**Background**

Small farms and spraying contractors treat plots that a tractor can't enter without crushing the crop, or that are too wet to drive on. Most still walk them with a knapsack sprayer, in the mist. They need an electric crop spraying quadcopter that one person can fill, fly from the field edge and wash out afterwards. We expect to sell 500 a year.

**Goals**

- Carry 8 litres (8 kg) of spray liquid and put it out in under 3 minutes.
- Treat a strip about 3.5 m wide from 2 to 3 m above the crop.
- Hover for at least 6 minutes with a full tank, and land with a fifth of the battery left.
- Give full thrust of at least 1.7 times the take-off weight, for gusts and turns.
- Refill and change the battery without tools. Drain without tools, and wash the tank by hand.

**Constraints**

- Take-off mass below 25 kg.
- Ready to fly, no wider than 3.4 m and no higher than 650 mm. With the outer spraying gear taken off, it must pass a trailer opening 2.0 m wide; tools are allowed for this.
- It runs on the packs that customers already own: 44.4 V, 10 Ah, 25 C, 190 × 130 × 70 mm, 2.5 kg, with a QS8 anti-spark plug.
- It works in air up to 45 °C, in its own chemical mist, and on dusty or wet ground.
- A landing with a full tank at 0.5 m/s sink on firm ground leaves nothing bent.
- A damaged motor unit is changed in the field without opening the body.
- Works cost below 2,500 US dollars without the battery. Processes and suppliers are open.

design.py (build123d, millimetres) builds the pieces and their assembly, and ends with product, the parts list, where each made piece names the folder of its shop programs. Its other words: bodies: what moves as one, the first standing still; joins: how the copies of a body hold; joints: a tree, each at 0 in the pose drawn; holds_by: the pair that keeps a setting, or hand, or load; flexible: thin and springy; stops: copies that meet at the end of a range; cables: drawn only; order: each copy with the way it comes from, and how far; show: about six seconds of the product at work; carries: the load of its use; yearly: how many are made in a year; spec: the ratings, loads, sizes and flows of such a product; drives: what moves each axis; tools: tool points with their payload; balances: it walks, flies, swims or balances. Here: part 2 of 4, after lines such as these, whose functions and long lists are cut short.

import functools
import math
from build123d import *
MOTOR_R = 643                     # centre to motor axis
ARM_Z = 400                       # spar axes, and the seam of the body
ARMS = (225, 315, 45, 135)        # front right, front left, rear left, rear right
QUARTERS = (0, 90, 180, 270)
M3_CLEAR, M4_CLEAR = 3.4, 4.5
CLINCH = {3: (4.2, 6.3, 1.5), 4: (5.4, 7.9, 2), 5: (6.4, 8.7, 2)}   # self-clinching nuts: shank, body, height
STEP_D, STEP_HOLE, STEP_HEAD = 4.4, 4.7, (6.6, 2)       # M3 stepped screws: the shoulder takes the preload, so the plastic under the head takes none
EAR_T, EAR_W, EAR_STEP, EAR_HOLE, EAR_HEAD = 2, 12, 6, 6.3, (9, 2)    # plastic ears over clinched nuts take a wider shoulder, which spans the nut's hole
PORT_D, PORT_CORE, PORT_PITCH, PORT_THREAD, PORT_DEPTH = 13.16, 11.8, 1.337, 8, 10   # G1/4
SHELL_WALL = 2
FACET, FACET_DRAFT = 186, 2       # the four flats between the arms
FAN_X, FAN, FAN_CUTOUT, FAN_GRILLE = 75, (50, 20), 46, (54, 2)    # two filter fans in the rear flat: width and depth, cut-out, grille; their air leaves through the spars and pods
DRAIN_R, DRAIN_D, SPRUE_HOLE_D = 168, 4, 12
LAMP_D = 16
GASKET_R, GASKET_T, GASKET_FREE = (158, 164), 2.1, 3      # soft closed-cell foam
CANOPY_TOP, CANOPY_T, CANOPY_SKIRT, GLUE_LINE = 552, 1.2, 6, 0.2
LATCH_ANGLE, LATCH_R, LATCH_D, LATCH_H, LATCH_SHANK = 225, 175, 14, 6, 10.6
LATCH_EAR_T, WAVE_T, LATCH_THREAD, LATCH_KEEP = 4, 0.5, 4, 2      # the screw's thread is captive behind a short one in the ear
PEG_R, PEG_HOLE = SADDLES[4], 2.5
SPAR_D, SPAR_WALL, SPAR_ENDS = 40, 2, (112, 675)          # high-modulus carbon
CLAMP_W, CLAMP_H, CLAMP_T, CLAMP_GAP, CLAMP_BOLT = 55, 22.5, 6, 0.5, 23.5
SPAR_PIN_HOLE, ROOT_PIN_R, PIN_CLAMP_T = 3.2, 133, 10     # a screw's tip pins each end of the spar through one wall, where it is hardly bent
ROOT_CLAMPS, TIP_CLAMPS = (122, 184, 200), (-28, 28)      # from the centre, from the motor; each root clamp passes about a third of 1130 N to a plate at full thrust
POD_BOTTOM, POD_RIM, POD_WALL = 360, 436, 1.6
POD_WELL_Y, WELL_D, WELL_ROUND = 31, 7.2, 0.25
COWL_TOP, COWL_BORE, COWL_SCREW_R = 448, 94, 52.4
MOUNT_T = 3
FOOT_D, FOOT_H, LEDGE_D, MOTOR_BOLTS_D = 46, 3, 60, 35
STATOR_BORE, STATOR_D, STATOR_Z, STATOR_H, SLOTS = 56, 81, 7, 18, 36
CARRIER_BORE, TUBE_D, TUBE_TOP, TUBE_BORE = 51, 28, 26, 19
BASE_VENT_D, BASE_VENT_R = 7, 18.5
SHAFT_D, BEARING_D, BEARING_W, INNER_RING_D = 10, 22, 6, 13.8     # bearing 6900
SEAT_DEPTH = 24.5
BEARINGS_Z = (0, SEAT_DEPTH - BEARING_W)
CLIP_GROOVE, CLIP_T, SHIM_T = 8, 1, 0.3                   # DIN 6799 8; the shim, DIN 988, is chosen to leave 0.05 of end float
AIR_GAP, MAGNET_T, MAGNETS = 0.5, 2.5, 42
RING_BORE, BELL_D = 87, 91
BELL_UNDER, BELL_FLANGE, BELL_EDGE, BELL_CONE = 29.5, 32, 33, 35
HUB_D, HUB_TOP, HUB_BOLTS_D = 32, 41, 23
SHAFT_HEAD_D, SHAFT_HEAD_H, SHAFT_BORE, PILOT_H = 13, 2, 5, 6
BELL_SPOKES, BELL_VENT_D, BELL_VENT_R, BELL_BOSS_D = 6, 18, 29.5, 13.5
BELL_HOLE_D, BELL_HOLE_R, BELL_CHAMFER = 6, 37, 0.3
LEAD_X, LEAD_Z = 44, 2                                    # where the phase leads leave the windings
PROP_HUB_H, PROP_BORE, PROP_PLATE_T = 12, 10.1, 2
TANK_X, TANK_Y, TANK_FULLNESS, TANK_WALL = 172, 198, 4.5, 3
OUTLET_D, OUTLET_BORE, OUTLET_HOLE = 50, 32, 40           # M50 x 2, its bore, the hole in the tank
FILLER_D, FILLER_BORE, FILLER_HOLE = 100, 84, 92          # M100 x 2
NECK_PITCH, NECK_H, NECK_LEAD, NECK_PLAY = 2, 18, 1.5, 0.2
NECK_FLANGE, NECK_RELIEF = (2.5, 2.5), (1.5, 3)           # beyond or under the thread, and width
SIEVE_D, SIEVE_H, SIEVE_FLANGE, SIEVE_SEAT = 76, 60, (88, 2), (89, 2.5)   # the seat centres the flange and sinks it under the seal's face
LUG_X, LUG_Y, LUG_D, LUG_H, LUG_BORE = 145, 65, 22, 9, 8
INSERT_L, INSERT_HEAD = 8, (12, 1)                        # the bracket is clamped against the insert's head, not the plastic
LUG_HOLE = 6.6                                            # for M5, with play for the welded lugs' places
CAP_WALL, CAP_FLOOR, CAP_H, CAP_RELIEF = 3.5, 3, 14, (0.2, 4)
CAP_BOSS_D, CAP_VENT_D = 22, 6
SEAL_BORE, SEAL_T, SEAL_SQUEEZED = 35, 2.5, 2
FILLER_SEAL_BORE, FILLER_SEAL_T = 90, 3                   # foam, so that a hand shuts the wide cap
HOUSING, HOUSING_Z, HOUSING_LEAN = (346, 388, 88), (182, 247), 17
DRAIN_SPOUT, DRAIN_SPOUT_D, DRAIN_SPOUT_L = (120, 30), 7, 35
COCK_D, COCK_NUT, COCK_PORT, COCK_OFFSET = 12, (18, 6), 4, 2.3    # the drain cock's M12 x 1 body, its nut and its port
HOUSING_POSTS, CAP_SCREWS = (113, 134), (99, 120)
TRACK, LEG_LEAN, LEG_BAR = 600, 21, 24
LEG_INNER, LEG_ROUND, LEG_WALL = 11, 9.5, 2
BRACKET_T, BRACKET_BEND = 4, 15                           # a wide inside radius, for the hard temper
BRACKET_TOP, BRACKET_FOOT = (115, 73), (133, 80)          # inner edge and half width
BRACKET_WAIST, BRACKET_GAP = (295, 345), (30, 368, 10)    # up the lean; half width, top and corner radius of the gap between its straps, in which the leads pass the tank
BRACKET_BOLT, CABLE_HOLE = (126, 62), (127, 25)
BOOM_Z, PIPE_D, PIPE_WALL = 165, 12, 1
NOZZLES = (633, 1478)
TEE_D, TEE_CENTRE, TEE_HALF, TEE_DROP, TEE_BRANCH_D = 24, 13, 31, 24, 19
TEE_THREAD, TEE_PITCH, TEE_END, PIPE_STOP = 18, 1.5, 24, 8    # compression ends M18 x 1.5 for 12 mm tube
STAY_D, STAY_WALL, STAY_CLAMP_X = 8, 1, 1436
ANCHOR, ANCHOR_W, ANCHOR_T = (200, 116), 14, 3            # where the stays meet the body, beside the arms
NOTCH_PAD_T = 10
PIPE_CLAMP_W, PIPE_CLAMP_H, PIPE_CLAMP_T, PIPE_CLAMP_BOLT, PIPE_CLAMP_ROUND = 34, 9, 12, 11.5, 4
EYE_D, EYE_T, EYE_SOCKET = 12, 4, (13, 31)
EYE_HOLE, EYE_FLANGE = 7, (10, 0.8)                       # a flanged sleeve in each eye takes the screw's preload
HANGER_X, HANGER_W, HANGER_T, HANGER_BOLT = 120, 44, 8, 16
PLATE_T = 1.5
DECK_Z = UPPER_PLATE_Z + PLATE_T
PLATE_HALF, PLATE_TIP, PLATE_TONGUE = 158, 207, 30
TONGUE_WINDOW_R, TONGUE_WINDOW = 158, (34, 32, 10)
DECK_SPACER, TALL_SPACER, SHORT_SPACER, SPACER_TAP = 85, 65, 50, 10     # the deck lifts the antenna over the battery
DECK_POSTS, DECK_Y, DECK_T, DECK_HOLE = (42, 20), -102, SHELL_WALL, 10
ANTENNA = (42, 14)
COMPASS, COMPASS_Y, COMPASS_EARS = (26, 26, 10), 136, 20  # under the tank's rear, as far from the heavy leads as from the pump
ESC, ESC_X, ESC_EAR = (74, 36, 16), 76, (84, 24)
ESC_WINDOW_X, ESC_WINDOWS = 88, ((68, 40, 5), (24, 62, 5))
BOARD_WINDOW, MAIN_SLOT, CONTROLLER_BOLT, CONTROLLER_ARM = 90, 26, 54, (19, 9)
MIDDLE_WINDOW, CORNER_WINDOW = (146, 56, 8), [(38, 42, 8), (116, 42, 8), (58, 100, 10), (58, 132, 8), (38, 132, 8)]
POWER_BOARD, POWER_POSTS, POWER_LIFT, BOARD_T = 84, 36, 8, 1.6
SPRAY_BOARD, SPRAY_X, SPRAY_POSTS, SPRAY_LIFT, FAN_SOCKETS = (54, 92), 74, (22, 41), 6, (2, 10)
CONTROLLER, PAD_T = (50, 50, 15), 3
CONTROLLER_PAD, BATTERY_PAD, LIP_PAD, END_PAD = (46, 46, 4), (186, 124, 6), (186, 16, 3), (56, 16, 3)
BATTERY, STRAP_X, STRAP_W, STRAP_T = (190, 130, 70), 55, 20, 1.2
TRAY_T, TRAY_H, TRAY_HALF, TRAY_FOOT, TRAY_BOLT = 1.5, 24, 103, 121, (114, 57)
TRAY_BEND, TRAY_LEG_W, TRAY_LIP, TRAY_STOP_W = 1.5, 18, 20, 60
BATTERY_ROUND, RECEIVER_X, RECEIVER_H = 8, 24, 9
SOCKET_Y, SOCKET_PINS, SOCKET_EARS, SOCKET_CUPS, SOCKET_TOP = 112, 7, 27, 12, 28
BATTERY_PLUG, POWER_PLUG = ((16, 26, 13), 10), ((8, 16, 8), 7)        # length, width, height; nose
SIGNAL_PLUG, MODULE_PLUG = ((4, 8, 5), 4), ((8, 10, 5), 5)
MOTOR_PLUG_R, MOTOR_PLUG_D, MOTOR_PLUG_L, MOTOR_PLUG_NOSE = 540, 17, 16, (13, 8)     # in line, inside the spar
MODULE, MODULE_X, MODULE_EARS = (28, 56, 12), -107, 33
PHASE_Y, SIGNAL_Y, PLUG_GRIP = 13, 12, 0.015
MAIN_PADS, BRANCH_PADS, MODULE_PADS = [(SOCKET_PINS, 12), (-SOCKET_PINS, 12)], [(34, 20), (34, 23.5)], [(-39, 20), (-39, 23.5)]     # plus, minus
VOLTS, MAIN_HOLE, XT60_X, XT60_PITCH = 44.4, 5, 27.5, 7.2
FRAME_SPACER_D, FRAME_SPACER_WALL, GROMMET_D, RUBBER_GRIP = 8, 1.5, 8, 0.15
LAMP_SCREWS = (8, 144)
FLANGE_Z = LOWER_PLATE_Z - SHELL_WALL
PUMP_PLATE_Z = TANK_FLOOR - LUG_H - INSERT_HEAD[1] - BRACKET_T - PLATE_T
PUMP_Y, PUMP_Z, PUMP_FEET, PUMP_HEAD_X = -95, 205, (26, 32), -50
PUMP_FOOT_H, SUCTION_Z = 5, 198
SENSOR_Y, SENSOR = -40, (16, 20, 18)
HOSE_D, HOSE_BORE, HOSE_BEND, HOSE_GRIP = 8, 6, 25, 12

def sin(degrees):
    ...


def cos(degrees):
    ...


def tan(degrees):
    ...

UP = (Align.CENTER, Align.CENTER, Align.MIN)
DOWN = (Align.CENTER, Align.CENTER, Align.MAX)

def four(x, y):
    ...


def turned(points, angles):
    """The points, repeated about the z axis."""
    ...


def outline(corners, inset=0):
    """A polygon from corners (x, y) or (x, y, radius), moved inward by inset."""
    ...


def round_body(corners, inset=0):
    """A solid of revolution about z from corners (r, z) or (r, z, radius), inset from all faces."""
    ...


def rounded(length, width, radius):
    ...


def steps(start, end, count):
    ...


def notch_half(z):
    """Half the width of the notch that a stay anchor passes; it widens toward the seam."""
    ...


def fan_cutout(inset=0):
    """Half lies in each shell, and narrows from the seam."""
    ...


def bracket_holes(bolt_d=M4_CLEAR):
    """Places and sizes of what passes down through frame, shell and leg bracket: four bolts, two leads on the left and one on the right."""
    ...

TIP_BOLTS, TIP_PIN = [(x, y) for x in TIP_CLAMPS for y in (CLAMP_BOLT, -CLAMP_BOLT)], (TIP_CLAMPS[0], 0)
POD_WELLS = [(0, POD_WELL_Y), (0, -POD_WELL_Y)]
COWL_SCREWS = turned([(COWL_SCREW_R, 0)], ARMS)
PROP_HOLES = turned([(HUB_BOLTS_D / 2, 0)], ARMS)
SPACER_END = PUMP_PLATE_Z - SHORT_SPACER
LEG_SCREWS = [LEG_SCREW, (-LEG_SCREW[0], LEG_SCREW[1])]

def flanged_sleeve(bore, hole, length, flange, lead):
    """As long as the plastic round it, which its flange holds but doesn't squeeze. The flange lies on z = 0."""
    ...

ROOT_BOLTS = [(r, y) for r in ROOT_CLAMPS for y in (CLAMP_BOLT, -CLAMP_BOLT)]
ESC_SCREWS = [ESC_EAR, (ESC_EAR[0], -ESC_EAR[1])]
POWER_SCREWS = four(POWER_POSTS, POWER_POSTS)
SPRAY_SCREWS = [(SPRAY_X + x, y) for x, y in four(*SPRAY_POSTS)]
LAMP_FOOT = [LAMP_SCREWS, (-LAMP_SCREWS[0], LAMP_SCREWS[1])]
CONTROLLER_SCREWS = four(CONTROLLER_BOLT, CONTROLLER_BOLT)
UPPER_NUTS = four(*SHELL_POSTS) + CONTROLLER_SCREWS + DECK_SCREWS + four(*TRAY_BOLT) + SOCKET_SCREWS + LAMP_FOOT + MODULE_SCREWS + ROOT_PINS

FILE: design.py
def frame_outline():
    """What both plates share: a square whose straight sides tie the arms' outer clamps to each other, a tongue along each spar, and the holes for the leg brackets."""
    side = PLATE_HALF - PLATE_TONGUE / cos(45)
    quarter = [(PLATE_HALF, -side, 8), (PLATE_HALF, side, 8)] + [(*p, 5) for p in turned([(PLATE_TIP, -PLATE_TONGUE), (PLATE_TIP, PLATE_TONGUE)], [45])]
    with BuildSketch() as plate:
        add(outline([(*turned([c[:2]], [a])[0], c[2]) for a in QUARTERS for c in quarter]))
        with PolarLocations(TONGUE_WINDOW_R, 4, start_angle=45):
            RectangleRounded(*TONGUE_WINDOW, mode=Mode.SUBTRACT)
        for places, d in bracket_holes():
            with Locations(*places):
                Circle(d / 2, mode=Mode.SUBTRACT)
    return plate.sketch


def make_lower_plate():
    with BuildPart() as plate:
        with BuildSketch():
            add(frame_outline())
            with Locations(*turned(ROOT_BOLTS, ARMS), *turned(ESC_SCREWS, QUARTERS), *POWER_SCREWS):
                Circle(CLINCH[3][0] / 2, mode=Mode.SUBTRACT)
            # The open middle keeps the frame's twist slower than the rotors
            for angle in (0, 90):
                RectangleRounded(*MIDDLE_WINDOW, rotation=angle, mode=Mode.SUBTRACT)
            for sx, sy in four(1, 1):
                add(outline([(sx * x, sy * y, r) for x, y, r in CORNER_WINDOW]), mode=Mode.SUBTRACT)
        extrude(amount=PLATE_T)
    return plate.part


def make_upper_plate():
    with BuildPart() as plate:
        with BuildSketch():
            add(frame_outline())
            with Locations(*turned(ROOT_BOLTS, ARMS)):
                Circle(M3_CLEAR / 2, mode=Mode.SUBTRACT)
            with Locations(*UPPER_NUTS, *SPRAY_SCREWS):
                Circle(CLINCH[3][0] / 2, mode=Mode.SUBTRACT)
            # The power board goes in through the middle, its main leads through the slot behind; each speed controller tilts out through its window
            RectangleRounded(BOARD_WINDOW, BOARD_WINDOW, 5, mode=Mode.SUBTRACT)
            Rectangle(MAIN_SLOT, ESC_WINDOW_X, align=(Align.CENTER, Align.MIN), mode=Mode.SUBTRACT)
            with PolarLocations(ESC_WINDOW_X, 4):
                for window in ESC_WINDOWS:
                    RectangleRounded(*window, mode=Mode.SUBTRACT)
            with PolarLocations(96, 4, start_angle=45):
                Circle(12, mode=Mode.SUBTRACT)
        extrude(amount=PLATE_T)
    return plate.part


def make_controller_plate():
    """Carries the flight controller over the power board's window; the leads pass between its arms, which are cranked so that they don't brace the frame."""
    arm_x, arm_w = CONTROLLER_ARM
    with BuildPart() as plate:
        with BuildSketch():
            RectangleRounded(*CONTROLLER[:2], 4)
            with GridLocations(2 * arm_x, 0, 2, 1):
                SlotCenterToCenter(2 * CONTROLLER_BOLT, arm_w, rotation=90)
            with Locations(*four((arm_x + CONTROLLER_BOLT) / 2, CONTROLLER_BOLT)):
                SlotCenterToCenter(CONTROLLER_BOLT - arm_x, arm_w)
            with Locations(*CONTROLLER_SCREWS):
                Circle(M3_CLEAR / 2, mode=Mode.SUBTRACT)
        extrude(amount=PLATE_T)
    return plate.part


def clamp_outline():
    """One half, over the spar's axis. The halves stand apart, so that the bolts squeeze the tube."""
    with BuildSketch() as shape:
        add(outline([(CLAMP_W / 2, CLAMP_GAP / 2), (CLAMP_W / 2, CLAMP_H, 1), (-CLAMP_W / 2, CLAMP_H, 1), (-CLAMP_W / 2, CLAMP_GAP / 2)]))
        Circle(SPAR_D / 2, mode=Mode.SUBTRACT)
    return shape.sketch


def clamp_half(thickness, pinned=False):
    with BuildPart() as clamp:
        with BuildSketch(Plane.YZ):
            add(clamp_outline())
        extrude(amount=thickness / 2, both=True)
        with GridLocations(0, 2 * CLAMP_BOLT, 1, 2):
            Cylinder(M3_CLEAR / 2, CLAMP_H, align=UP, mode=Mode.SUBTRACT)
        if pinned:
            Cylinder(1.5, CLAMP_H, align=UP, mode=Mode.SUBTRACT)   # M3
    return clamp.part


def make_spar_clamp():
    return clamp_half(CLAMP_T)


def make_pin_clamp():
    """Wider, to make up for the hole of the screw that pins the pod."""
    return clamp_half(PIN_CLAMP_T, pinned=True)


SPAR_HOLES = [(ROOT_PIN_R, SPAR_PIN_HOLE, 1), (MOTOR_R + TIP_PIN[0], SPAR_PIN_HOLE, -1), (PEG_R, PEG_HOLE, 1), (PEG_R, PEG_HOLE, -1)]   # in the top (1) or the bottom wall


def tube(d, wall, start, end):
    with BuildPart() as piece:
        with BuildSketch(Plane.YZ.offset(start)):
            Circle(d / 2)
            Circle(d / 2 - wall, mode=Mode.SUBTRACT)
        extrude(amount=end - start)
    return piece.part


def make_spar():
    with BuildPart() as spar:
        add(tube(SPAR_D, SPAR_WALL, *SPAR_ENDS))
        for x, d, side in SPAR_HOLES:
            with Locations((x, 0, side * SPAR_D / 2)):
                Cylinder(d / 2, 4 * SPAR_WALL, mode=Mode.SUBTRACT)
    return spar.part


def make_frame_spacer():
    return tube(FRAME_SPACER_D, FRAME_SPACER_WALL, 0, 2 * CLAMP_H)


def bent_strip(corners, thickness, radius, side):
    """The section of a bent sheet: corners follow one face, and the metal lies to their left (1) or right (-1)."""
    ways = [(Vector(b) - Vector(a)).normalized() for a, b in zip(corners, corners[1:])]
    normals = [Vector(-w.Y, w.X) * side for w in ways]
    near, far = [corners[0]], [tuple(Vector(corners[0]) + normals[0] * thickness)[:2]]
    for corner, w0, w1, n0, n1 in zip(corners[1:], ways, ways[1:], normals, normals[1:]):
        outside = w0.cross(w1).Z * side > 0
        near.append((*corner, radius + thickness * outside))
        far.append((*tuple(Vector(corner) + (n0 + n1) * (thickness / (1 + n0.dot(n1))))[:2], radius + thickness * (not outside)))
    return outline(near + [corners[-1], tuple(Vector(corners[-1]) + normals[-1] * thickness)[:2]] + far[::-1])


TRAY_END, TRAY_SIDE = (size / 2 + PAD_T + TRAY_T for size in BATTERY[:2])
TRAY_WINDOW, TRAY_WINDOW_X = (44, 96, 10), (-62, 0, 62)


def make_battery_tray():
    """A bridge on four legs over the flight controller, with a lip along each side and a stop at each end."""
    length = BATTERY[0]
    with BuildPart() as tray:
        with BuildSketch(Plane.YZ):
            add(bent_strip([(-TRAY_SIDE, TRAY_H + TRAY_LIP), (-TRAY_SIDE, TRAY_H - TRAY_T), (TRAY_SIDE, TRAY_H - TRAY_T), (TRAY_SIDE, TRAY_H + TRAY_LIP)], TRAY_T, TRAY_BEND, 1))
        extrude(amount=length / 2, both=True)
        with BuildSketch(Plane.XZ):
            add(bent_strip([(-TRAY_END, TRAY_H + TRAY_LIP), (-TRAY_END, TRAY_H - TRAY_T), (TRAY_END, TRAY_H - TRAY_T), (TRAY_END, TRAY_H + TRAY_LIP)], TRAY_T, TRAY_BEND, 1))
        extrude(amount=TRAY_STOP_W / 2, both=True)
        for y in (TRAY_BOLT[1], -TRAY_BOLT[1]):
            with BuildSketch(Plane.XZ.offset(y)):
                add(bent_strip([(-TRAY_FOOT, TRAY_T), (-TRAY_HALF, TRAY_T), (-TRAY_HALF, TRAY_H), (TRAY_HALF, TRAY_H), (TRAY_HALF, TRAY_T), (TRAY_FOOT, TRAY_T)], TRAY_T, TRAY_BEND, -1))
            extrude(amount=TRAY_LEG_W / 2, both=True)
        with BuildSketch():
            with Locations(*[(x, 0) for x in TRAY_WINDOW_X]):
                RectangleRounded(*TRAY_WINDOW)
            with Locations(*four(*TRAY_BOLT)):
                Circle(M3_CLEAR / 2)
        extrude(amount=TRAY_H, mode=Mode.SUBTRACT)
    return tray.part


def make_battery_pad():
    with BuildPart() as pad:
        with BuildSketch():
            RectangleRounded(*BATTERY_PAD)
            with Locations(*[(x, 0) for x in TRAY_WINDOW_X]):
                RectangleRounded(*TRAY_WINDOW, mode=Mode.SUBTRACT)
        extrude(amount=PAD_T)
    return pad.part


def make_lip_pad():
    with BuildPart() as pad:
        extrude(rounded(*LIP_PAD), amount=PAD_T)
    return pad.part


def make_end_pad():
    with BuildPart() as pad:
        extrude(rounded(*END_PAD), amount=PAD_T)
    return pad.part


def make_controller_pad():
    with BuildPart() as pad:
        extrude(rounded(*CONTROLLER_PAD), amount=PAD_T)
    return pad.part


def make_canopy_gasket():
    with BuildPart() as gasket:
        with BuildSketch():
            Circle(GASKET_R[1])
            Circle(GASKET_R[0], mode=Mode.SUBTRACT)
        extrude(amount=GASKET_FREE)
    return gasket.part


def make_latch_screw():
    """Knurled, M4; a wave washer under its head keeps it tight. Its long neck slides in the rim's ear, so both stay with the canopy."""
    r, neck = LATCH_D / 2, LATCH_THREAD - LATCH_SHANK
    return round_body([(0, -LATCH_SHANK), (1.4, -LATCH_SHANK), (2, 0.6 - LATCH_SHANK), (2, neck), (1.5, neck), (1.5, 0), (r - 0.5, 0), (r, 0.5), (r, LATCH_H - 1), (r - 1, LATCH_H), (0, LATCH_H)])


def make_deck():
    with BuildPart() as deck:
        with BuildSketch():
            RectangleRounded(2 * DECK_POSTS[0] + 14, 2 * DECK_POSTS[1] + 14, 7)
            Circle(DECK_HOLE / 2, mode=Mode.SUBTRACT)
            with Locations(*four(*DECK_POSTS)):
                Circle(STEP_HOLE / 2, mode=Mode.SUBTRACT)
        extrude(amount=DECK_T)
    return deck.part


def bare_board(size, holes, more=()):
    with BuildPart() as board:
        with BuildSketch():
            Rectangle(*size)
            for places, d in ((holes, 3.2), *more):
                with Locations(*places):
                    Circle(d / 2, mode=Mode.SUBTRACT)
        extrude(amount=BOARD_T)
    return board.part


def make_power_board():
    return bare_board((POWER_BOARD, POWER_BOARD), POWER_SCREWS, [(MAIN_PADS, MAIN_HOLE), (turned([(XT60_X, XT60_PITCH / 2), (XT60_X, -XT60_PITCH / 2)], QUARTERS), 2.7)])


def make_spray_board():
    return bare_board(SPRAY_BOARD, four(*SPRAY_POSTS))


# ---------------------------------------------------------------- motor

MOTOR_BOLTS = turned([(MOTOR_BOLTS_D / 2, 0)], ARMS)
BASE_VENTS = turned([(BASE_VENT_R, 0)], QUARTERS)
BELL_VENTS = turned([(BELL_VENT_R, 0)], range(0, 360, 360 // BELL_SPOKES))
BELL_HOLES = turned([(BELL_HOLE_R, 0)], range(180 // BELL_SPOKES, 360, 360 // BELL_SPOKES))
MOUNT_TAPS = COWL_SCREWS + POD_WELLS
STATOR_TOP = STATOR_Z + STATOR_H
SHAFT_END, SHAFT_HEAD_Z = -SHIM_T - CLIP_T - 2, HUB_TOP - SHAFT_HEAD_H - 0.5
SHAFT_PRESS, SEAT_PLAY, BEARING_SEAT = 0.03, 0.04, BEARING_D - 0.01


def make_motor_plate():
    with BuildPart() as plate:
        with BuildSketch():
            RectangleRounded(2 * TIP_CLAMPS[1] + 14, 2 * POD_WELL_Y + 12, 4)
            with PolarLocations(COWL_SCREW_R - 10, 4, start_angle=45):
                SlotCenterToCenter(20, 9)
            Circle(TUBE_BORE / 2, mode=Mode.SUBTRACT)
            with Locations(*MOTOR_BOLTS):
                Circle(M4_CLEAR / 2, mode=Mode.SUBTRACT)
            with Locations(*TIP_BOLTS):
                Circle(CLINCH[3][0] / 2, mode=Mode.SUBTRACT)
            with Locations(*MOUNT_TAPS):
                Circle(1.5, mode=Mode.SUBTRACT)
            with Locations(*four(14, 28), *[(x, y) for x, y in BASE_VENTS if x > -1]):
                Circle(BASE_VENT_D / 2 + 1, mode=Mode.SUBTRACT)
        extrude(amount=MOUNT_T)
    return plate.part


def make_motor_base():
    """Both bearings go in from below, up to a lip that takes the thrust."""
    seat, bore = (STATOR_BORE - SEAT_PLAY) / 2, BEARING_SEAT / 2
    with BuildPart() as base:
        add(round_body([(bore + 0.4, 0), (FOOT_D / 2, 0), (FOOT_D / 2, FOOT_H), (LEDGE_D / 2, FOOT_H), (LEDGE_D / 2, STATOR_Z), (seat, STATOR_Z), (seat, STATOR_TOP - 0.5),
                        (seat - 0.5, STATOR_TOP), (TUBE_D / 2, STATOR_TOP), (TUBE_D / 2, TUBE_TOP), (TUBE_BORE / 2, TUBE_TOP), (TUBE_BORE / 2, SEAT_DEPTH), (bore, SEAT_DEPTH), (bore, 0.4)]))
        with BuildSketch(Plane.XY.offset(STATOR_Z)):
            Circle(CARRIER_BORE / 2)
            Circle(TUBE_D / 2, mode=Mode.SUBTRACT)
        extrude(amount=STATOR_H, mode=Mode.SUBTRACT)
        with BuildSketch():
            with Locations(*MOTOR_BOLTS):
                Circle(2)   # M4
            with Locations(*BASE_VENTS):
                Circle(BASE_VENT_D / 2)
        extrude(amount=STATOR_Z, mode=Mode.SUBTRACT)
    return base.part


SLEEVE_D, SLEEVE_H = BEARING_D - 0.1, BEARINGS_Z[1] - BEARING_W


def make_bearing_sleeve():
    return round_body([(TUBE_BORE / 2, 0), (SLEEVE_D / 2, 0), (SLEEVE_D / 2, SLEEVE_H), (TUBE_BORE / 2, SLEEVE_H)])


def make_motor_bell():
    """With ring and shaft it is balanced to G 6.3 by putty under the rim, which isn't drawn."""
    bore, head, spigot, boss = SHAFT_D / 2, SHAFT_HEAD_D / 2 + 0.5, (RING_BORE - SEAT_PLAY) / 2, BELL_BOSS_D / 2
    with BuildPart() as bell:
        add(round_body([(bore, SEAT_DEPTH), (boss, SEAT_DEPTH), (boss, BELL_UNDER), (spigot - 0.5, BELL_UNDER), (spigot, BELL_UNDER + 0.5), (spigot, BELL_FLANGE), (BELL_D / 2, BELL_FLANGE),
                        (BELL_D / 2, BELL_EDGE - BELL_CHAMFER), (BELL_D / 2 - BELL_CHAMFER, BELL_EDGE), (HUB_D / 2, BELL_CONE), (HUB_D / 2, HUB_TOP), (head, HUB_TOP), (head, SHAFT_HEAD_Z), (bore, SHAFT_HEAD_Z)]))
        with BuildSketch(Plane.XY.offset(BELL_UNDER)):
            with Locations(*BELL_VENTS):
                Circle(BELL_VENT_D / 2)
            with Locations(*BELL_HOLES):
                Circle(BELL_HOLE_D / 2)
            with Locations(*PROP_HOLES):
                Circle(1.5)   # M3
        extrude(amount=HUB_TOP, mode=Mode.SUBTRACT)
    return bell.part


def make_motor_shaft():
    """Its head pulls on the bell, its pilot centres the propeller, its clip bears under the lower bearing."""
    r, bore, press, top = SHAFT_D / 2, SHAFT_BORE / 2, (SHAFT_D + SHAFT_PRESS) / 2, HUB_TOP + PILOT_H
    groove = -SHIM_T - CLIP_T - 0.05
    return round_body([(bore, SHAFT_END), (r - 0.5, SHAFT_END), (r, SHAFT_END + 0.5), (r, groove), (CLIP_GROOVE / 2, groove), (CLIP_GROOVE / 2, -SHIM_T), (r, -SHIM_T), (r, SEAT_DEPTH + 0.5),
                       (press, SEAT_DEPTH + 1.5), (press, SHAFT_HEAD_Z), (SHAFT_HEAD_D / 2, SHAFT_HEAD_Z), (SHAFT_HEAD_D / 2, SHAFT_HEAD_Z + SHAFT_HEAD_H), (r, SHAFT_HEAD_Z + SHAFT_HEAD_H),
                       (r, top - 0.5), (r - 0.5, top), (bore, top)])


def make_propeller_plate():
    with BuildPart() as plate:
        with BuildSketch():
            Circle(HUB_D / 2)
            Circle(SHAFT_D / 2, mode=Mode.SUBTRACT)
            with Locations(*PROP_HOLES):
                Circle(M3_CLEAR / 2, mode=Mode.SUBTRACT)
        extrude(amount=PROP_PLATE_T)
    return plate.part


def make_stator():
    """The laminated core of a bought 8118 stator."""
    yoke, tip = STATOR_BORE / 2 + 2.5, STATOR_D / 2
    with BuildPart() as core:
        with BuildSketch(Plane.XY.offset(STATOR_Z)):
            Circle(tip)
            with PolarLocations(0, SLOTS, start_angle=180 / SLOTS):
                add(outline([(yoke, -1.4), (tip - 1.2, -2.2), (tip - 1.2, -0.8), (tip + 1, -0.8), (tip + 1, 0.8), (tip - 1.2, 0.8), (tip - 1.2, 2.2), (yoke, 1.4)]), mode=Mode.SUBTRACT)
            Circle(STATOR_BORE / 2, mode=Mode.SUBTRACT)
        extrude(amount=STATOR_H)
    return core.part


def make_winding():
    """Its 36 coils, and the tab where the three phase leads leave them."""
    inner, outer = STATOR_BORE / 2 + 3, STATOR_D / 2 - 1.6
    with BuildPart() as coil:
        with BuildSketch(Plane.YZ.offset(inner)):
            with Locations((0, STATOR_Z + STATOR_H / 2)):
                RectangleRounded(5, STATOR_H + 6, 2)
                Rectangle(2.8, STATOR_H, mode=Mode.SUBTRACT)
        extrude(amount=outer - inner)
    with BuildPart() as winding:
        with PolarLocations(0, SLOTS):
            add(coil.part)
        add(round_body([(inner + 2, STATOR_Z - 3.5), (inner + 5, STATOR_Z - 3.5), (inner + 5, STATOR_Z - 1.5), (inner + 2, STATOR_Z - 1.5)]))
        with Locations((inner + 4, 0, LEAD_Z)):
            Box(LEAD_X - inner - 1.5, 16, 2.5, align=(Align.MIN, Align.CENTER, Align.MIN))
    return winding.part


def make_magnet_ring():
    """A steel ring lined with magnets."""
    low = STATOR_Z - 1
    with BuildPart() as ring:
        add(round_body([(RING_BORE / 2, low), (BELL_D / 2, low), (BELL_D / 2, BELL_FLANGE), (RING_BORE / 2, BELL_FLANGE)]))
        with BuildSketch(Plane.XY.offset(STATOR_Z)):
            with PolarLocations(STATOR_D / 2 + AIR_GAP + MAGNET_T / 2 + 0.2, MAGNETS):
                Rectangle(MAGNET_T + 0.4, 5)
        extrude(amount=STATOR_H)
    return ring.part


# ---------------------------------------------------------------- leg brackets, tank fittings and pump plate

LEG_AT = Location(Plane((TRACK / 2, 0, LEG_BAR / 2), x_dir=(0, 1, 0), z_dir=(cos(LEG_LEAN), 0, sin(LEG_LEAN))))
FOOT_Z = PUMP_PLATE_Z + PLATE_T


def web_x(z):
    """The face of the bracket that the leg bears on."""
    return TRACK / 2 - (z - LEG_BAR / 2) * tan(LEG_LEAN) - LEG_INNER / cos(LEG_LEAN)


def make_leg_bracket():
    """A C round the side of the tank: the frame on top, the leg outside, the tank on the feet of its two straps."""
    (top_x, top_w), (foot_x, foot_w), (gap_w, gap_top, gap_r) = BRACKET_TOP, BRACKET_FOOT, BRACKET_GAP
    web = Plane(LEG_AT).offset(-LEG_INNER)
    with BuildPart() as bracket:
        with BuildSketch(Plane.XZ):
            add(bent_strip([(foot_x, FOOT_Z), (web_x(FOOT_Z), FOOT_Z), (web_x(FLANGE_Z), FLANGE_Z), (top_x, FLANGE_Z)], BRACKET_T, BRACKET_BEND, 1))
        extrude(amount=foot_w, both=True)
        with BuildSketch(web):
            for way in (1, -1):
                add(outline([(way * u, v) for u, v in ((foot_w, BRACKET_WAIST[0]), (top_w, BRACKET_WAIST[1]), (top_w, 450), (foot_w, 450))]))
        extrude(amount=60, both=True, mode=Mode.SUBTRACT)
        with BuildSketch(web):
            with Locations((0, gap_top)):
                RectangleRounded(2 * gap_w, gap_top, gap_r, align=(Align.CENTER, Align.MAX))
            with Locations(*LEG_SCREWS):
                Circle(CLINCH[5][0] / 2)
        extrude(amount=2 * BRACKET_BEND, both=True, mode=Mode.SUBTRACT)
        with BuildSketch(Plane.XY.offset(FOOT_Z)):
            Rectangle(TRACK, 2 * gap_w)
            with Locations((LUG_X, LUG_Y), (LUG_X, -LUG_Y)):
                Circle(LUG_HOLE / 2)
        extrude(amount=BRACKET_T + 1, mode=Mode.SUBTRACT)
        with BuildSketch(Plane.XY.offset(FLANGE_Z)):
            for (x, y), d in ((BRACKET_BOLT, CLINCH[4][0]), (CABLE_HOLE, GROMMET_D)):
                with Locations((x, y), (x, -y)):
                    Circle(d / 2)
        extrude(amount=-BRACKET_T, mode=Mode.SUBTRACT)
    return bracket.part


def make_tank_lug():
    """Spin-welded under the tank; its bore takes a headed heat-set M5 insert."""
    return round_body([(LUG_BORE / 2, 0), (LUG_D / 2 - 1, 0), (LUG_D / 2, 1), (LUG_D / 2, LUG_H), (LUG_BORE / 2, LUG_H)])


def neck(d, bore, hole, mouth):
    """Spin-welded into a hole of the tank by its flange; mouth leads from the seal's face to the bore."""
    (beyond, t), (under, wide), r, spigot = NECK_FLANGE, NECK_RELIEF, d / 2, (hole - NECK_PLAY) / 2
    return round_body([(bore / 2, -TANK_WALL), (spigot - 0.5, -TANK_WALL), (spigot, 0.5 - TANK_WALL), (spigot, 0), (r + beyond, 0), (r + beyond, t), (r - under, t),
                       (r - under, t + wide), (r, t + wide), (r, NECK_H - NECK_LEAD), (r - NECK_LEAD, NECK_H), *mouth])


def make_tank_neck():
    return neck(OUTLET_D, OUTLET_BORE, OUTLET_HOLE, [(OUTLET_BORE / 2, NECK_H)])


def make_filler_neck():
    seat, deep = SIEVE_SEAT
    return neck(FILLER_D, FILLER_BORE, FILLER_HOLE, [(seat / 2, NECK_H), (seat / 2, NECK_H - deep), (FILLER_BORE / 2, NECK_H - deep)])


def screw_cap(d, floor):
    """Knurled; the flat seal lies on z = 0, in the relief of the thread, and the mouth is up."""
    (beyond, wide), r, outside = CAP_RELIEF, d / 2, d / 2 + CAP_WALL
    return round_body(floor + [(outside - 1, -CAP_FLOOR), (outside, 1 - CAP_FLOOR), (outside, CAP_H - 0.5), (outside - 0.5, CAP_H), (r + 0.3, CAP_H), (r, CAP_H - 0.3), (r, wide), (r + beyond, wide), (r + beyond, 0)])


def make_filler_cap():
    return screw_cap(FILLER_D, [(CAP_VENT_D / 2, 0), (CAP_VENT_D / 2, -CAP_FLOOR)])


def make_outlet_cap():
    return screw_cap(OUTLET_D, [(PORT_D / 2, 0), (PORT_D / 2, -PORT_DEPTH), (CAP_BOSS_D / 2, -PORT_DEPTH), (CAP_BOSS_D / 2, -CAP_FLOOR)])   # G1/4


PUMP_SCREWS = [(x, PUMP_Y + y) for x, y in four(*PUMP_FEET)]
COMPASS_SCREWS = [(COMPASS_EARS, COMPASS_Y), (-COMPASS_EARS, COMPASS_Y)]


def make_pump_plate():
    (px, py), waist, edge = HOUSING_POSTS, HANGER_X + 10, LUG_X + 11
    quarter = [(waist, LUG_Y - 24), (edge, LUG_Y - 10), (edge, LUG_Y + 10), (px + 6, py + 9)]
    with BuildPart() as plate:
        with BuildSketch():
            add(outline([(sx * x, sy * y, 8) for sx, sy in ((1, 1), (-1, 1), (-1, -1), (1, -1)) for x, y in quarter[::sx * sy]]))
            Circle(40, mode=Mode.SUBTRACT)
            with Locations((80, 0), (-80, 0)):
                RectangleRounded(56, 104, 12, mode=Mode.SUBTRACT)
            with Locations(*four(74, 98)):
                RectangleRounded(68, 58, 12, mode=Mode.SUBTRACT)
            with Locations((0, PUMP_Y)):
                RectangleRounded(52, 36, 10, mode=Mode.SUBTRACT)
            with Locations((0, 90)):
                RectangleRounded(60, 78, 12, mode=Mode.SUBTRACT)
            for places, d in ((four(LUG_X, LUG_Y), LUG_HOLE), (four(HANGER_X, HANGER_BOLT), M4_CLEAR), (PUMP_SCREWS, CLINCH[4][0]), (four(px, py) + COMPASS_SCREWS, CLINCH[3][0])):
                with Locations(*places):
                    Circle(d / 2, mode=Mode.SUBTRACT)
        extrude(amount=PLATE_T)
    return plate.part


# ---------------------------------------------------------------- boom

HANGER_H = PUMP_PLATE_Z - BOOM_Z
HANGER_TAP, HANGER_DRILL = 13, 16


def hanger_outline():
    """About the boom's axis."""
    low = CLAMP_GAP / 2
    with BuildSketch() as shape:
        add(outline([(PIPE_CLAMP_W / 2, low), (HANGER_W / 2, HANGER_H / 3), (HANGER_W / 2, HANGER_H), (-HANGER_W / 2, HANGER_H), (-HANGER_W / 2, HANGER_H / 3), (-PIPE_CLAMP_W / 2, low)]))
        Circle(PIPE_D / 2, mode=Mode.SUBTRACT)
        with Locations((0, HANGER_H / 2)):
            RectangleRounded(26, HANGER_H - 40, 6, mode=Mode.SUBTRACT)
    return shape.sketch


def make_boom_hanger():
    with BuildPart() as hanger:
        extrude(hanger_outline(), amount=HANGER_T / 2, both=True)
        for y, x, way in ((CLAMP_GAP / 2, PIPE_CLAMP_BOLT, 1), (HANGER_H, HANGER_BOLT, -1)):
            with Locations(*[Pos(s * x, y) * Rot(-90 * way, 0, 0) for s in (1, -1)]):
                add(round_body([(0, 0), (2, 0), (2, HANGER_TAP), (1.65, HANGER_TAP), (1.65, HANGER_DRILL), (0, HANGER_DRILL + 1)]), mode=Mode.SUBTRACT)   # M4
    return hanger.part

def pipe_half(hole_d):
    """One half of a clamp, over the pipe's axis."""
    with BuildPart() as clamp:
        with BuildSketch(Plane.XY.offset(CLAMP_GAP / 2)):
            RectangleRounded(PIPE_CLAMP_T, PIPE_CLAMP_W, PIPE_CLAMP_ROUND)
            with GridLocations(0, 2 * PIPE_CLAMP_BOLT, 1, 2):
                Circle(hole_d / 2, mode=Mode.SUBTRACT)
        extrude(amount=PIPE_CLAMP_H - CLAMP_GAP / 2)
        with BuildSketch(Plane.YZ):
            Circle(PIPE_D / 2)
        extrude(amount=PIPE_CLAMP_T, both=True, mode=Mode.SUBTRACT)
    return clamp.part


def make_pipe_clamp():
    return pipe_half(M4_CLEAR)


def make_pipe_saddle():
    return pipe_half(4)   # M4


PIPE_LENGTHS = [far - near - 2 * PIPE_STOP for near, far in zip((0, *NOZZLES), NOZZLES)]


def make_boom_pipe(length):
    """From the stop in one tee to the stop in the next."""
    return tube(PIPE_D, PIPE_WALL, PIPE_STOP, PIPE_STOP + length)


def make_drain_bracket():
    """Lies under the left pipe clamp and carries the drain cock, so that the lower cap comes off alone. One of the clamp's screws holds it, the other's head locates it."""
    with BuildPart() as bracket:
        with BuildSketch():
            with Locations((0, (DRAIN_SPOUT[1] - PIPE_CLAMP_BOLT) / 2)):
                SlotCenterToCenter(DRAIN_SPOUT[1] + PIPE_CLAMP_BOLT, COCK_NUT[0] + 2, rotation=90)
            for y, d in ((-PIPE_CLAMP_BOLT, 8), (PIPE_CLAMP_BOLT, M4_CLEAR), (DRAIN_SPOUT[1], COCK_D + 0.3)):
                with Locations((0, y)):
                    Circle(d / 2, mode=Mode.SUBTRACT)
        extrude(amount=PLATE_T)
    return bracket.part


ALONG_X = Rot(0, 90, 0)   # turns z into x
PLUG_L, PLUG_HEAD = TEE_HALF - PIPE_STOP + 0.5, (14, 3)


def make_boom_plug():
    r, head = PIPE_D / 2, PLUG_HEAD[0] / 2
    return round_body([(0, 0), (r - 0.8, 0), (r, 0.8), (r, PLUG_L), (head, PLUG_L), (head, PLUG_L + PLUG_HEAD[1] - 0.8), (head - 0.8, PLUG_L + PLUG_HEAD[1]), (0, PLUG_L + PLUG_HEAD[1])])


STAY_TOP = Vector(*ANCHOR, DECK_Z - EYE_T / 2)
STAY_TIP = Vector(STAY_CLAMP_X, PIPE_CLAMP_BOLT, BOOM_Z + PIPE_CLAMP_H + EYE_T / 2)
STAY_SPAN = (STAY_TOP - STAY_TIP).length
STAY_SLOPE = math.degrees(math.asin((STAY_TOP.Z - STAY_TIP.Z) / STAY_SPAN))
STAY_L = STAY_SPAN - 2 * EYE_SOCKET[0]


def make_stay_anchor():
    """Held by the two bolts of an outer root clamp; its tongue reaches through the shell, and the stay's eye hangs under it."""
    bolts = turned(ROOT_BOLTS[-2:], [45])
    root = bolts[1][0]
    with BuildPart() as anchor:
        with BuildSketch():
            with Locations(*turned([(ROOT_CLAMPS[-1], 0)], [45])):
                SlotCenterToCenter(2 * CLAMP_BOLT, ANCHOR_W, rotation=-45)
            with Locations(((root + ANCHOR[0]) / 2, ANCHOR[1])):
                SlotCenterToCenter(ANCHOR[0] - root, ANCHOR_W)
            with Locations(*bolts):
                Circle(M3_CLEAR / 2, mode=Mode.SUBTRACT)
            with Locations(ANCHOR):
                Circle(M4_CLEAR / 2, mode=Mode.SUBTRACT)
        extrude(amount=ANCHOR_T)
    return anchor.part


NOTCH_PAD = [((ARM_Z + DECK_Z) / 2 - z, way * notch_half(z), 1) for z, way in ((ARM_Z, 1), (DECK_Z, 1), (DECK_Z, -1), (ARM_Z, -1))]


def make_notch_pad():
    """Closes the shell's notch under an anchor."""
    with BuildPart() as pad:
        extrude(outline(NOTCH_PAD), amount=NOTCH_PAD_T)
    return pad.part


def make_stay():
    return tube(STAY_D, STAY_WALL, 0, STAY_L)


def eye_socket():
    """The seat of the stay, cored on into the neck."""
    r, (floor, mouth) = STAY_D / 2, EYE_SOCKET
    with BuildPart() as socket:
        with Locations(ALONG_X):
            add(round_body([(0, floor - 3.5), (0.8, floor - 3.5), (r - 1, floor), (r + 0.03, floor), (r + 0.2, mouth - 0.5), (r + 0.6, mouth), (0, mouth)]))
    return socket.part


def eye_form():
    """A socket along x, and a ball with two flats that lie level when the stay slopes."""
    r, ball, half = STAY_D / 2 + 1.6, EYE_D / 2, EYE_T / 2
    with BuildPart() as form:
        with Locations(ALONG_X):
            add(round_body([(0, 3), (2.8, 3), (2.8, ball + 1.5), (r, EYE_SOCKET[0] - 1), (r, EYE_SOCKET[1]), (0, EYE_SOCKET[1])]))
            Sphere(ball)
        with BuildSketch(Plane.XZ.rotated((0, STAY_SLOPE, 0))):
            for way in (1, -1):
                add(outline([(-EYE_D, way * half), (ball + 0.5, way * half), (ball + 8.5, way * (half + 8)), (-EYE_D, way * (half + 8))]))
        extrude(amount=EYE_D, both=True, mode=Mode.SUBTRACT)
    return form.part


def make_stay_eye():
    with BuildPart() as eye:
        add(eye_form())
        add(eye_socket(), mode=Mode.SUBTRACT)
        with Locations(Rot(0, STAY_SLOPE, 0)):
            Cylinder(EYE_HOLE / 2, EYE_D, mode=Mode.SUBTRACT)
    return eye.part


EYE_SLEEVE = (4.2, EYE_HOLE, EYE_T, EYE_FLANGE, 0.2)


def make_eye_sleeve():
    return flanged_sleeve(*EYE_SLEEVE)


# ---------------------------------------------------------------- standard parts

def key_socket(across, top, depth):
    with BuildPart() as socket:
        with BuildSketch(Plane.XY.offset(top - depth)):
            RegularPolygon(across / 2, 6, major_radius=False)
        extrude(amount=depth)
    return socket.part


def make_cap_screw(d, length):
    """ISO 4762."""
    head, key = {3: (5.5, 2.5), 4: (7, 3), 5: (8.5, 4)}[d]
    with BuildPart() as screw:
        add(round_body([(0, -length), (0.38 * d, -length), (d / 2, 0.12 * d - length), (d / 2, 0), (head / 2, 0), (head / 2, 0.9 * d), (head / 2 - 0.09 * d, d), (0, d)]))
        add(key_socket(key, d, 0.55 * d), mode=Mode.SUBTRACT)
    return screw.part


def make_button_screw(d, length):
    """ISO 7380."""
    head, high = 1.9 * d, 0.55 * d
    with BuildPart() as screw:
        add(round_body([(0, -length), (0.38 * d, -length), (d / 2, 0.12 * d - length), (d / 2, 0), (head / 2, 0), (head / 2, 0.15 * high), (0.8 * d, 0.65 * high), (0.42 * d, high), (0, high)]))
        add(key_socket({3: 2, 4: 2.5, 5: 3}[d], high, 0.35 * d), mode=Mode.SUBTRACT)
    return screw.part


POD_SCREW, SHELL_SCREW, HOUSING_SCREW, EAR_SCREW = (POD_WALL, 4), (SHELL_WALL, 8), (SPACER_END - HOUSING_Z[0], 8), (EAR_T, 5)


def make_stepped_screw(shoulder, thread, step=STEP_D, head_size=STEP_HEAD):
    """M3, with a low socket head."""
    (head, high), end = head_size, -shoulder - thread
    with BuildPart() as screw:
        add(round_body([(0, end), (1.15, end), (1.5, end + 0.35), (1.5, -shoulder), (step / 2, -shoulder), (step / 2, 0), (head / 2, 0), (head / 2, high - 0.3), (head / 2 - 0.3, high), (0, high)]))
        add(key_socket(2, high, 1.5), mode=Mode.SUBTRACT)
    return screw.part


def make_tapping_screw():
    with BuildPart() as screw:
        add(round_body([(0, -9.5), (0.3, -9.5), (1.45, -7.2), (1.45, 0), (2.75, 0), (2.75, 1.4), (1.8, 2.4), (0, 2.4)]))
        with Locations((0, 0, 2.4)):
            Box(2.8, 0.7, 1.3, align=DOWN, mode=Mode.SUBTRACT)
            Box(0.7, 2.8, 1.3, align=DOWN, mode=Mode.SUBTRACT)
    return screw.part


def ring(bore, d, z0, z1):
    return round_body([(bore / 2, z0), (d / 2, z0), (d / 2, z1), (bore / 2, z1)])


def make_clinch_nut(d):
    shank, body, high = CLINCH[d]
    return round_body([(d / 2, -0.9), (shank / 2, -0.9), (shank / 2, 0), (body / 2, 0), (body / 2, high), (d / 2, high)])


def make_standoff(length):
    return ring(3, CLINCH[3][0], 0, length)


def make_lock_nut():
    """ISO 10511 M4."""
    with BuildPart() as nut:
        add(key_socket(7, 3.2, 3.2))
        add(round_body([(0, 3.2), (3.3, 3.2), (2.8, 5), (0, 5)]))
        Cylinder(2, 5, align=UP, mode=Mode.SUBTRACT)
    return nut.part


def make_wave_washer():
    return ring(4.3, 9, 0, WAVE_T)


def make_shim():
    return ring(SHAFT_D + 0.1, 16, 0, SHIM_T)


def make_insert(d, length):
    return ring(d, d + 1, -length, 0)


def make_headed_insert():
    """M5; its head lies on z = 0."""
    head, high = INSERT_HEAD
    return round_body([(2.5, -INSERT_L), (LUG_BORE / 2 - 0.4, -INSERT_L), (LUG_BORE / 2, 0.8 - INSERT_L), (LUG_BORE / 2, 0), (head / 2, 0), (head / 2, high), (2.5, high)])


def make_hex_spacer(length):
    """M3, with a stud below z = 0 and a tapped hole on top."""
    with BuildPart() as spacer:
        add(key_socket(5.5, length, length))
        Cylinder(1.5, 6, align=DOWN)
        with Locations((0, 0, length)):
            Cylinder(1.5, SPACER_TAP, align=DOWN, mode=Mode.SUBTRACT)
    return spacer.part


def make_inner_ring():
    return ring(SHAFT_D, INNER_RING_D, 0, BEARING_W)


def make_outer_ring():
    r = BEARING_D / 2
    return round_body([(7.2, 0.3), (9.5, 0.3), (9.5, 0), (r, 0), (r, BEARING_W), (9.5, BEARING_W), (9.5, BEARING_W - 0.3), (7.2, BEARING_W - 0.3)])


def make_clip():
    with BuildPart() as clip:
        add(ring(CLIP_GROOVE, 16, 0, CLIP_T))
        Box(10, 6.5, CLIP_T, align=(Align.MIN, Align.CENTER, Align.MIN), mode=Mode.SUBTRACT)
    return clip.part


def make_cap_seal():
    return ring(SEAL_BORE, OUTLET_D - 1, 0, SEAL_T)


def make_filler_seal():
    return ring(FILLER_SEAL_BORE, FILLER_D - 1, 0, FILLER_SEAL_T)


def make_cable_bush():
    r, long = GROMMET_D / 2, PLATE_T + SHELL_WALL + BRACKET_T + 1
    return round_body([(2.2, -long), (r - 0.8, -long), (r, 1 - long), (r, -PLATE_T), (r + RUBBER_GRIP, 0.3 - PLATE_T), (r + RUBBER_GRIP, 0), (r + 1.5, 0), (r + 1.5, 1.5), (2.2, 1.5)])


def make_rubber_spout(d, wall, long):
    """Pulled into a hole of d until its barb has passed the wall; its flange lies on z = 0."""
    r, end = d / 2, -wall - long
    return round_body([(r - 1.5, end), (r - 0.6, end), (r, -wall - 3), (r + 0.4, -wall - 0.5), (r + 0.4, -wall), (r, -wall), (r, 0), (r + 2, 0), (r + 1.5, 1), (r - 1.5, 1)])


def make_blanking_plug():
    """Pushed down into the sprue's hole until its barb has passed the wall; its flange lies on z = 0."""
    r, barb = SPRUE_HOLE_D / 2, -SHELL_WALL - 0.1
    return round_body([(r - 1.5, 0), (r - 1.5, barb - 1.5), (r - 0.5, barb - 1.5), (r + 0.4, barb - 0.4), (r + 0.4, barb), (r, barb), (r, 0), (r + 2, 0), (r + 1.5, 1.2), (0, 1.2), (0, 0)])


def make_spar_bush():
    """Keeps the phase leads off the spar's edge."""
    r = SPAR_D / 2 - SPAR_WALL + RUBBER_GRIP
    return round_body([(r - 2, -6), (r - 0.8, -6), (r, -5), (r, 0), (r + 1, 0), (r + 1, 1.5), (r - 2, 1.5, 1)])


def make_grommet():
    r, grip = GROMMET_D / 2, PLATE_T
    return round_body([(2.2, -1.5), (r + 1.5, -1.5), (r + 1.5, 0), (r, 0), (r, grip), (r + 1.5, grip), (r + 1.5, grip + 1.5), (2.2, grip + 1.5)])


# ---------------------------------------------------------------- bought electrics

def block(x, y, z, radius=0):
    """A box between two values on each axis, with round upright edges."""
    with BuildPart() as box:
        with Locations((x[0], y[0], z[0])):
            Box(x[1] - x[0], y[1] - y[0], z[1] - z[0], align=Align.MIN)
        if radius:
            fillet(box.edges().filter_by(Axis.Z), radius)
    return box.part


def make_plug(size, nose):
    """A keyed plug along x: its nose lies behind x = 0, in the socket."""
    length, width, high = size
    with BuildPart() as plug:
        add(block((0, length), (-width / 2, width / 2), (-high / 2, high / 2)))
        add(plug_nose(size, nose, PLUG_GRIP))
    return plug.part


def plug_nose(size, nose, grip=0):
    y, z = size[1] / 2 - 0.8 + grip, size[2] / 2 - 0.8 + grip
    with BuildPart() as key:
        with BuildSketch(Plane.YZ):
            add(outline([(-y, -z), (y, -z), (y, z - 1), (y - 1, z), (-y, z)]))
        extrude(amount=-nose)
    return key.part


POWER_AT = Pos(POWER_BOARD / 2 + 1, 0, POWER_PLUG[0][2] / 2)
SIGNAL_AT = Pos(CONTROLLER[0] / 2, 0, CONTROLLER[2] / 2)
SIGNAL_PORTS = [Rot(0, 0, a) * Pos(0, y) * SIGNAL_AT for a, y in [(a, -SIGNAL_Y) for a in QUARTERS] + [(0, SIGNAL_Y), (90, SIGNAL_Y), (180, SIGNAL_Y), (180, 0), (270, SIGNAL_Y), (270, 0)]]
MODULE_AT = Pos(MODULE[0] / 2, sum(y for _, y in MODULE_PADS) / 2, MODULE[2] / 2)
BATTERY_AT = Pos(0, 0, SOCKET_TOP) * Rot(0, 0, 90) * Rot(0, -90, 0)


def make_speed_controller():
    """Built in its place on the lower plate: a finned case on a heat spreader with two ears. Its leads are soldered inside it."""
    length, width, high = ESC
    with BuildPart() as esc:
        add(block((ESC_X, ESC_X + length), (-width / 2, width / 2), (0, high), 1))
        with BuildSketch():
            with Locations((ESC_EAR[0], 0)):
                SlotCenterToCenter(2 * ESC_EAR[1], 10, rotation=90)
            with Locations(*ESC_SCREWS):
                Circle(M3_CLEAR / 2, mode=Mode.SUBTRACT)
        extrude(amount=2)
        with Locations((ESC_X + 44, 0, high)):
            with GridLocations(0, 5, 1, 6):
                Box(54, 2.5, 3, align=DOWN, mode=Mode.SUBTRACT)
    return esc.part


def make_power_socket():
    """XT60, lying on the edge of the power board."""
    _, width, high = POWER_PLUG[0]
    with BuildPart() as socket:
        add(block((POWER_BOARD / 2 - 15, POWER_BOARD / 2 + 1), (-width / 2, width / 2), (0, high)))
        with Locations(POWER_AT):
            add(plug_nose(*POWER_PLUG), mode=Mode.SUBTRACT)
    return socket.part


def make_battery_socket():
    """Anti-spark, on a panel mount with two feet."""
    _, width, deep = BATTERY_PLUG[0]
    with BuildPart() as socket:
        add(block((-width / 2 - 3, width / 2 + 3), (-deep / 2, deep / 2), (0, SOCKET_TOP), 2))
        add(block((-SOCKET_EARS - EAR_W / 2, SOCKET_EARS + EAR_W / 2), (-EAR_W / 2, EAR_W / 2), (0, EAR_T), 3))
        add(block((-width / 2, width / 2), (-deep, deep), (0, SOCKET_CUPS)), mode=Mode.SUBTRACT)
        with Locations(BATTERY_AT):
            add(plug_nose(*BATTERY_PLUG), mode=Mode.SUBTRACT)
        with GridLocations(2 * SOCKET_EARS, 0, 2, 1):
            Cylinder(EAR_HOLE / 2, EAR_T, align=UP, mode=Mode.SUBTRACT)
    return socket.part


def make_flight_controller():
    with BuildPart() as unit:
        extrude(rounded(*CONTROLLER[:2], 4), amount=CONTROLLER[2])
        chamfer(unit.edges().group_by(Axis.Z)[-1], 1.5)
        with Locations(*SIGNAL_PORTS):
            add(plug_nose(*SIGNAL_PLUG), mode=Mode.SUBTRACT)
    return unit.part


def make_power_module():
    """A potted case with two ears and a keyed socket for the battery's pair."""
    length, width, high = MODULE
    with BuildPart() as unit:
        extrude(rounded(length, width, 1), amount=high)
        with BuildSketch():
            SlotCenterToCenter(2 * MODULE_EARS, EAR_W, rotation=90)
            with GridLocations(0, 2 * MODULE_EARS, 1, 2):
                Circle(EAR_HOLE / 2, mode=Mode.SUBTRACT)
        extrude(amount=EAR_T)
        with Locations(MODULE_AT):
            add(plug_nose(*MODULE_PLUG), mode=Mode.SUBTRACT)
    return unit.part


def motor_plug_nose(grip=0):
    """Along x, behind x = 0, and keyed by a flat."""
    d, long = MOTOR_PLUG_NOSE
    with BuildPart() as nose:
        with BuildSketch(Plane.YZ):
            Circle(d / 2 + grip)
            split(bisect_by=Plane.XZ.offset(1 - d / 2 - grip))
        extrude(amount=-long)
    return nose.part


def make_motor_socket():
    with BuildPart() as socket:
        with Locations(ALONG_X):
            Cylinder(MOTOR_PLUG_D / 2, MOTOR_PLUG_L, align=DOWN)
        add(motor_plug_nose(), mode=Mode.SUBTRACT)
    return socket.part


def make_motor_plug():
    with BuildPart() as plug:
        with Locations(ALONG_X):
            Cylinder(MOTOR_PLUG_D / 2, MOTOR_PLUG_L, align=UP)
        add(motor_plug_nose(PLUG_GRIP))
    return plug.part


FAN_INSIDE = SHELL_WALL + FAN[0] / 2 * tan(FACET_DRAFT) + 0.2
FAN_Y = FACET - FAN_INSIDE - FAN[1] / 2


def make_filter_fan():
    """It blows toward -z; the grille lies on z = 0, outside the shell."""
    (width, depth), (grille, thick) = FAN, FAN_GRILLE
    back, bore = -FAN_INSIDE - depth, FAN_CUTOUT / 2 - 1.5
    with BuildPart() as fan:
        extrude(rounded(grille, grille, 4), amount=thick)
        extrude(fan_cutout(GLUE_LINE / 2), amount=FAN_INSIDE, dir=(0, 0, -1))
        add(block((-width / 2, width / 2), (-width / 2, width / 2), (back, -FAN_INSIDE), 4))
        Cylinder(bore, -back, align=DOWN, mode=Mode.SUBTRACT)
        with BuildSketch():
            with GridLocations(0, 5.5, 1, 8):
                Rectangle(2 * bore, 4)
        extrude(amount=thick, mode=Mode.SUBTRACT)
        with Locations((0, 0, back)):
            Cylinder(10, depth - 6, align=UP)
            Box(2 * bore + 1, 2, 2, align=UP)
            Box(2, 2 * bore + 1, 2, align=UP)
        with Locations(*[Rot(0, 0, a) * Pos(15, 0, back + 8) * Rot(40, 0, 0) for a in steps(0, 360, 8)[:-1]]):
            Box(11.5, 11, 0.8)
    return fan.part


def make_antenna():
    across, high = ANTENNA
    return round_body([(0, 0), (across / 2, 0), (across / 2, high - 5, 4), (8, high, 20), (0, high)])


def make_compass():
    """A potted case that hangs under z = 0 by two ears."""
    with BuildPart() as unit:
        extrude(rounded(*COMPASS[:2], 3), amount=-COMPASS[2])
        with BuildSketch():
            SlotCenterToCenter(2 * COMPASS_EARS, 10)
            with GridLocations(2 * COMPASS_EARS, 0, 2, 1):
                Circle(STEP_HOLE / 2, mode=Mode.SUBTRACT)
        extrude(amount=-SHELL_SCREW[0])
    return unit.part


def make_receiver():
    return block((-10, 10), (-15, 15), (-RECEIVER_H, 0), 2)


def make_lamp():
    """Built in its place: it hangs over the rear edge of the upper plate, and its lens looks through the seam."""
    with BuildPart() as lamp:
        add(block((-14, 14), (PLATE_HALF + 3, FACET - 5), (ARM_Z - 13, DECK_Z + EAR_T), 2))
        add(block((-14, 14), (LAMP_SCREWS[1] - EAR_W / 2, PLATE_HALF + 8), (DECK_Z, DECK_Z + EAR_T), 2))
        with Locations(Pos(0, FACET - 6, ARM_Z) * Rot(-90, 0, 0)):
            add(round_body([(0, 0), (LAMP_D / 2, 0), (LAMP_D / 2, 8, 2), (0, 8)]))
        with Locations(*[(x, y, DECK_Z) for x, y in LAMP_FOOT]):
            Cylinder(EAR_HOLE / 2, EAR_T, align=UP, mode=Mode.SUBTRACT)
    return lamp.part


def make_battery():
    with BuildPart() as pack:
        Box(*BATTERY, align=UP)
        fillet(pack.edges(), BATTERY_ROUND)
    return pack.part


def make_strap():
    """Hook-and-loop webbing round battery and tray, above the upper plate."""
    low, top = TRAY_H - TRAY_T, TRAY_H + PAD_T + BATTERY[2]
    side = [(TRAY_SIDE, low, TRAY_BEND + TRAY_T), (TRAY_SIDE, TRAY_H + TRAY_LIP + 1), (BATTERY[1] / 2, top - BATTERY_ROUND - 2), (BATTERY[1] / 2, top, BATTERY_ROUND)]
    loop = side + [(-c[0], *c[1:]) for c in side[::-1]]
    with BuildPart() as strap:
        with BuildSketch(Plane.YZ):
            add(outline(loop, -STRAP_T))
            add(outline(loop), mode=Mode.SUBTRACT)
        extrude(amount=STRAP_W / 2, both=True)
    return strap.part


def make_level_sensor():
    """Clips on the suction hose, which lies along y, and senses air in it."""
    width, length, high = SENSOR
    with BuildPart() as sensor:
        add(block((-width / 2, width / 2), (-length / 2, length / 2), (HOSE_D / 2 - high, HOSE_D / 2), 2))
        with BuildSketch(Plane.XZ):
            Circle(HOSE_D / 2)
            Rectangle(HOSE_D - 0.8, HOSE_D, align=(Align.CENTER, Align.MIN))
        extrude(amount=length, both=True, mode=Mode.SUBTRACT)
    return sensor.part


# ---------------------------------------------------------------- bought pump, fittings and nozzles

PUMP_END, PUMP_BASE = 62, PUMP_PLATE_Z - PUMP_FOOT_H - PUMP_Z
PUMP_INLET = Pos(PUMP_HEAD_X, 26, SUCTION_Z - PUMP_Z) * Rot(-90, 0, 0)
PUMP_OUTLET = Pos(PUMP_HEAD_X + 8, 0, BOOM_Z - PUMP_Z) * ALONG_X


def hose_port(back):
    """An 8 mm push-in port along z: the hose stops at z = 0."""
    return round_body([(0, -back), (7, -back), (7, HOSE_GRIP - 3), (5.5, HOSE_GRIP - 3), (5.5, HOSE_GRIP - 1.5), (6.5, HOSE_GRIP - 1.5), (6.5, HOSE_GRIP), (0, HOSE_GRIP)])


def hose_way(back):
    return round_body([(0, -back), (HOSE_BORE / 2, -back), (HOSE_BORE / 2, 0), (HOSE_D / 2, 0), (HOSE_D / 2, HOSE_GRIP), (0, HOSE_GRIP)])
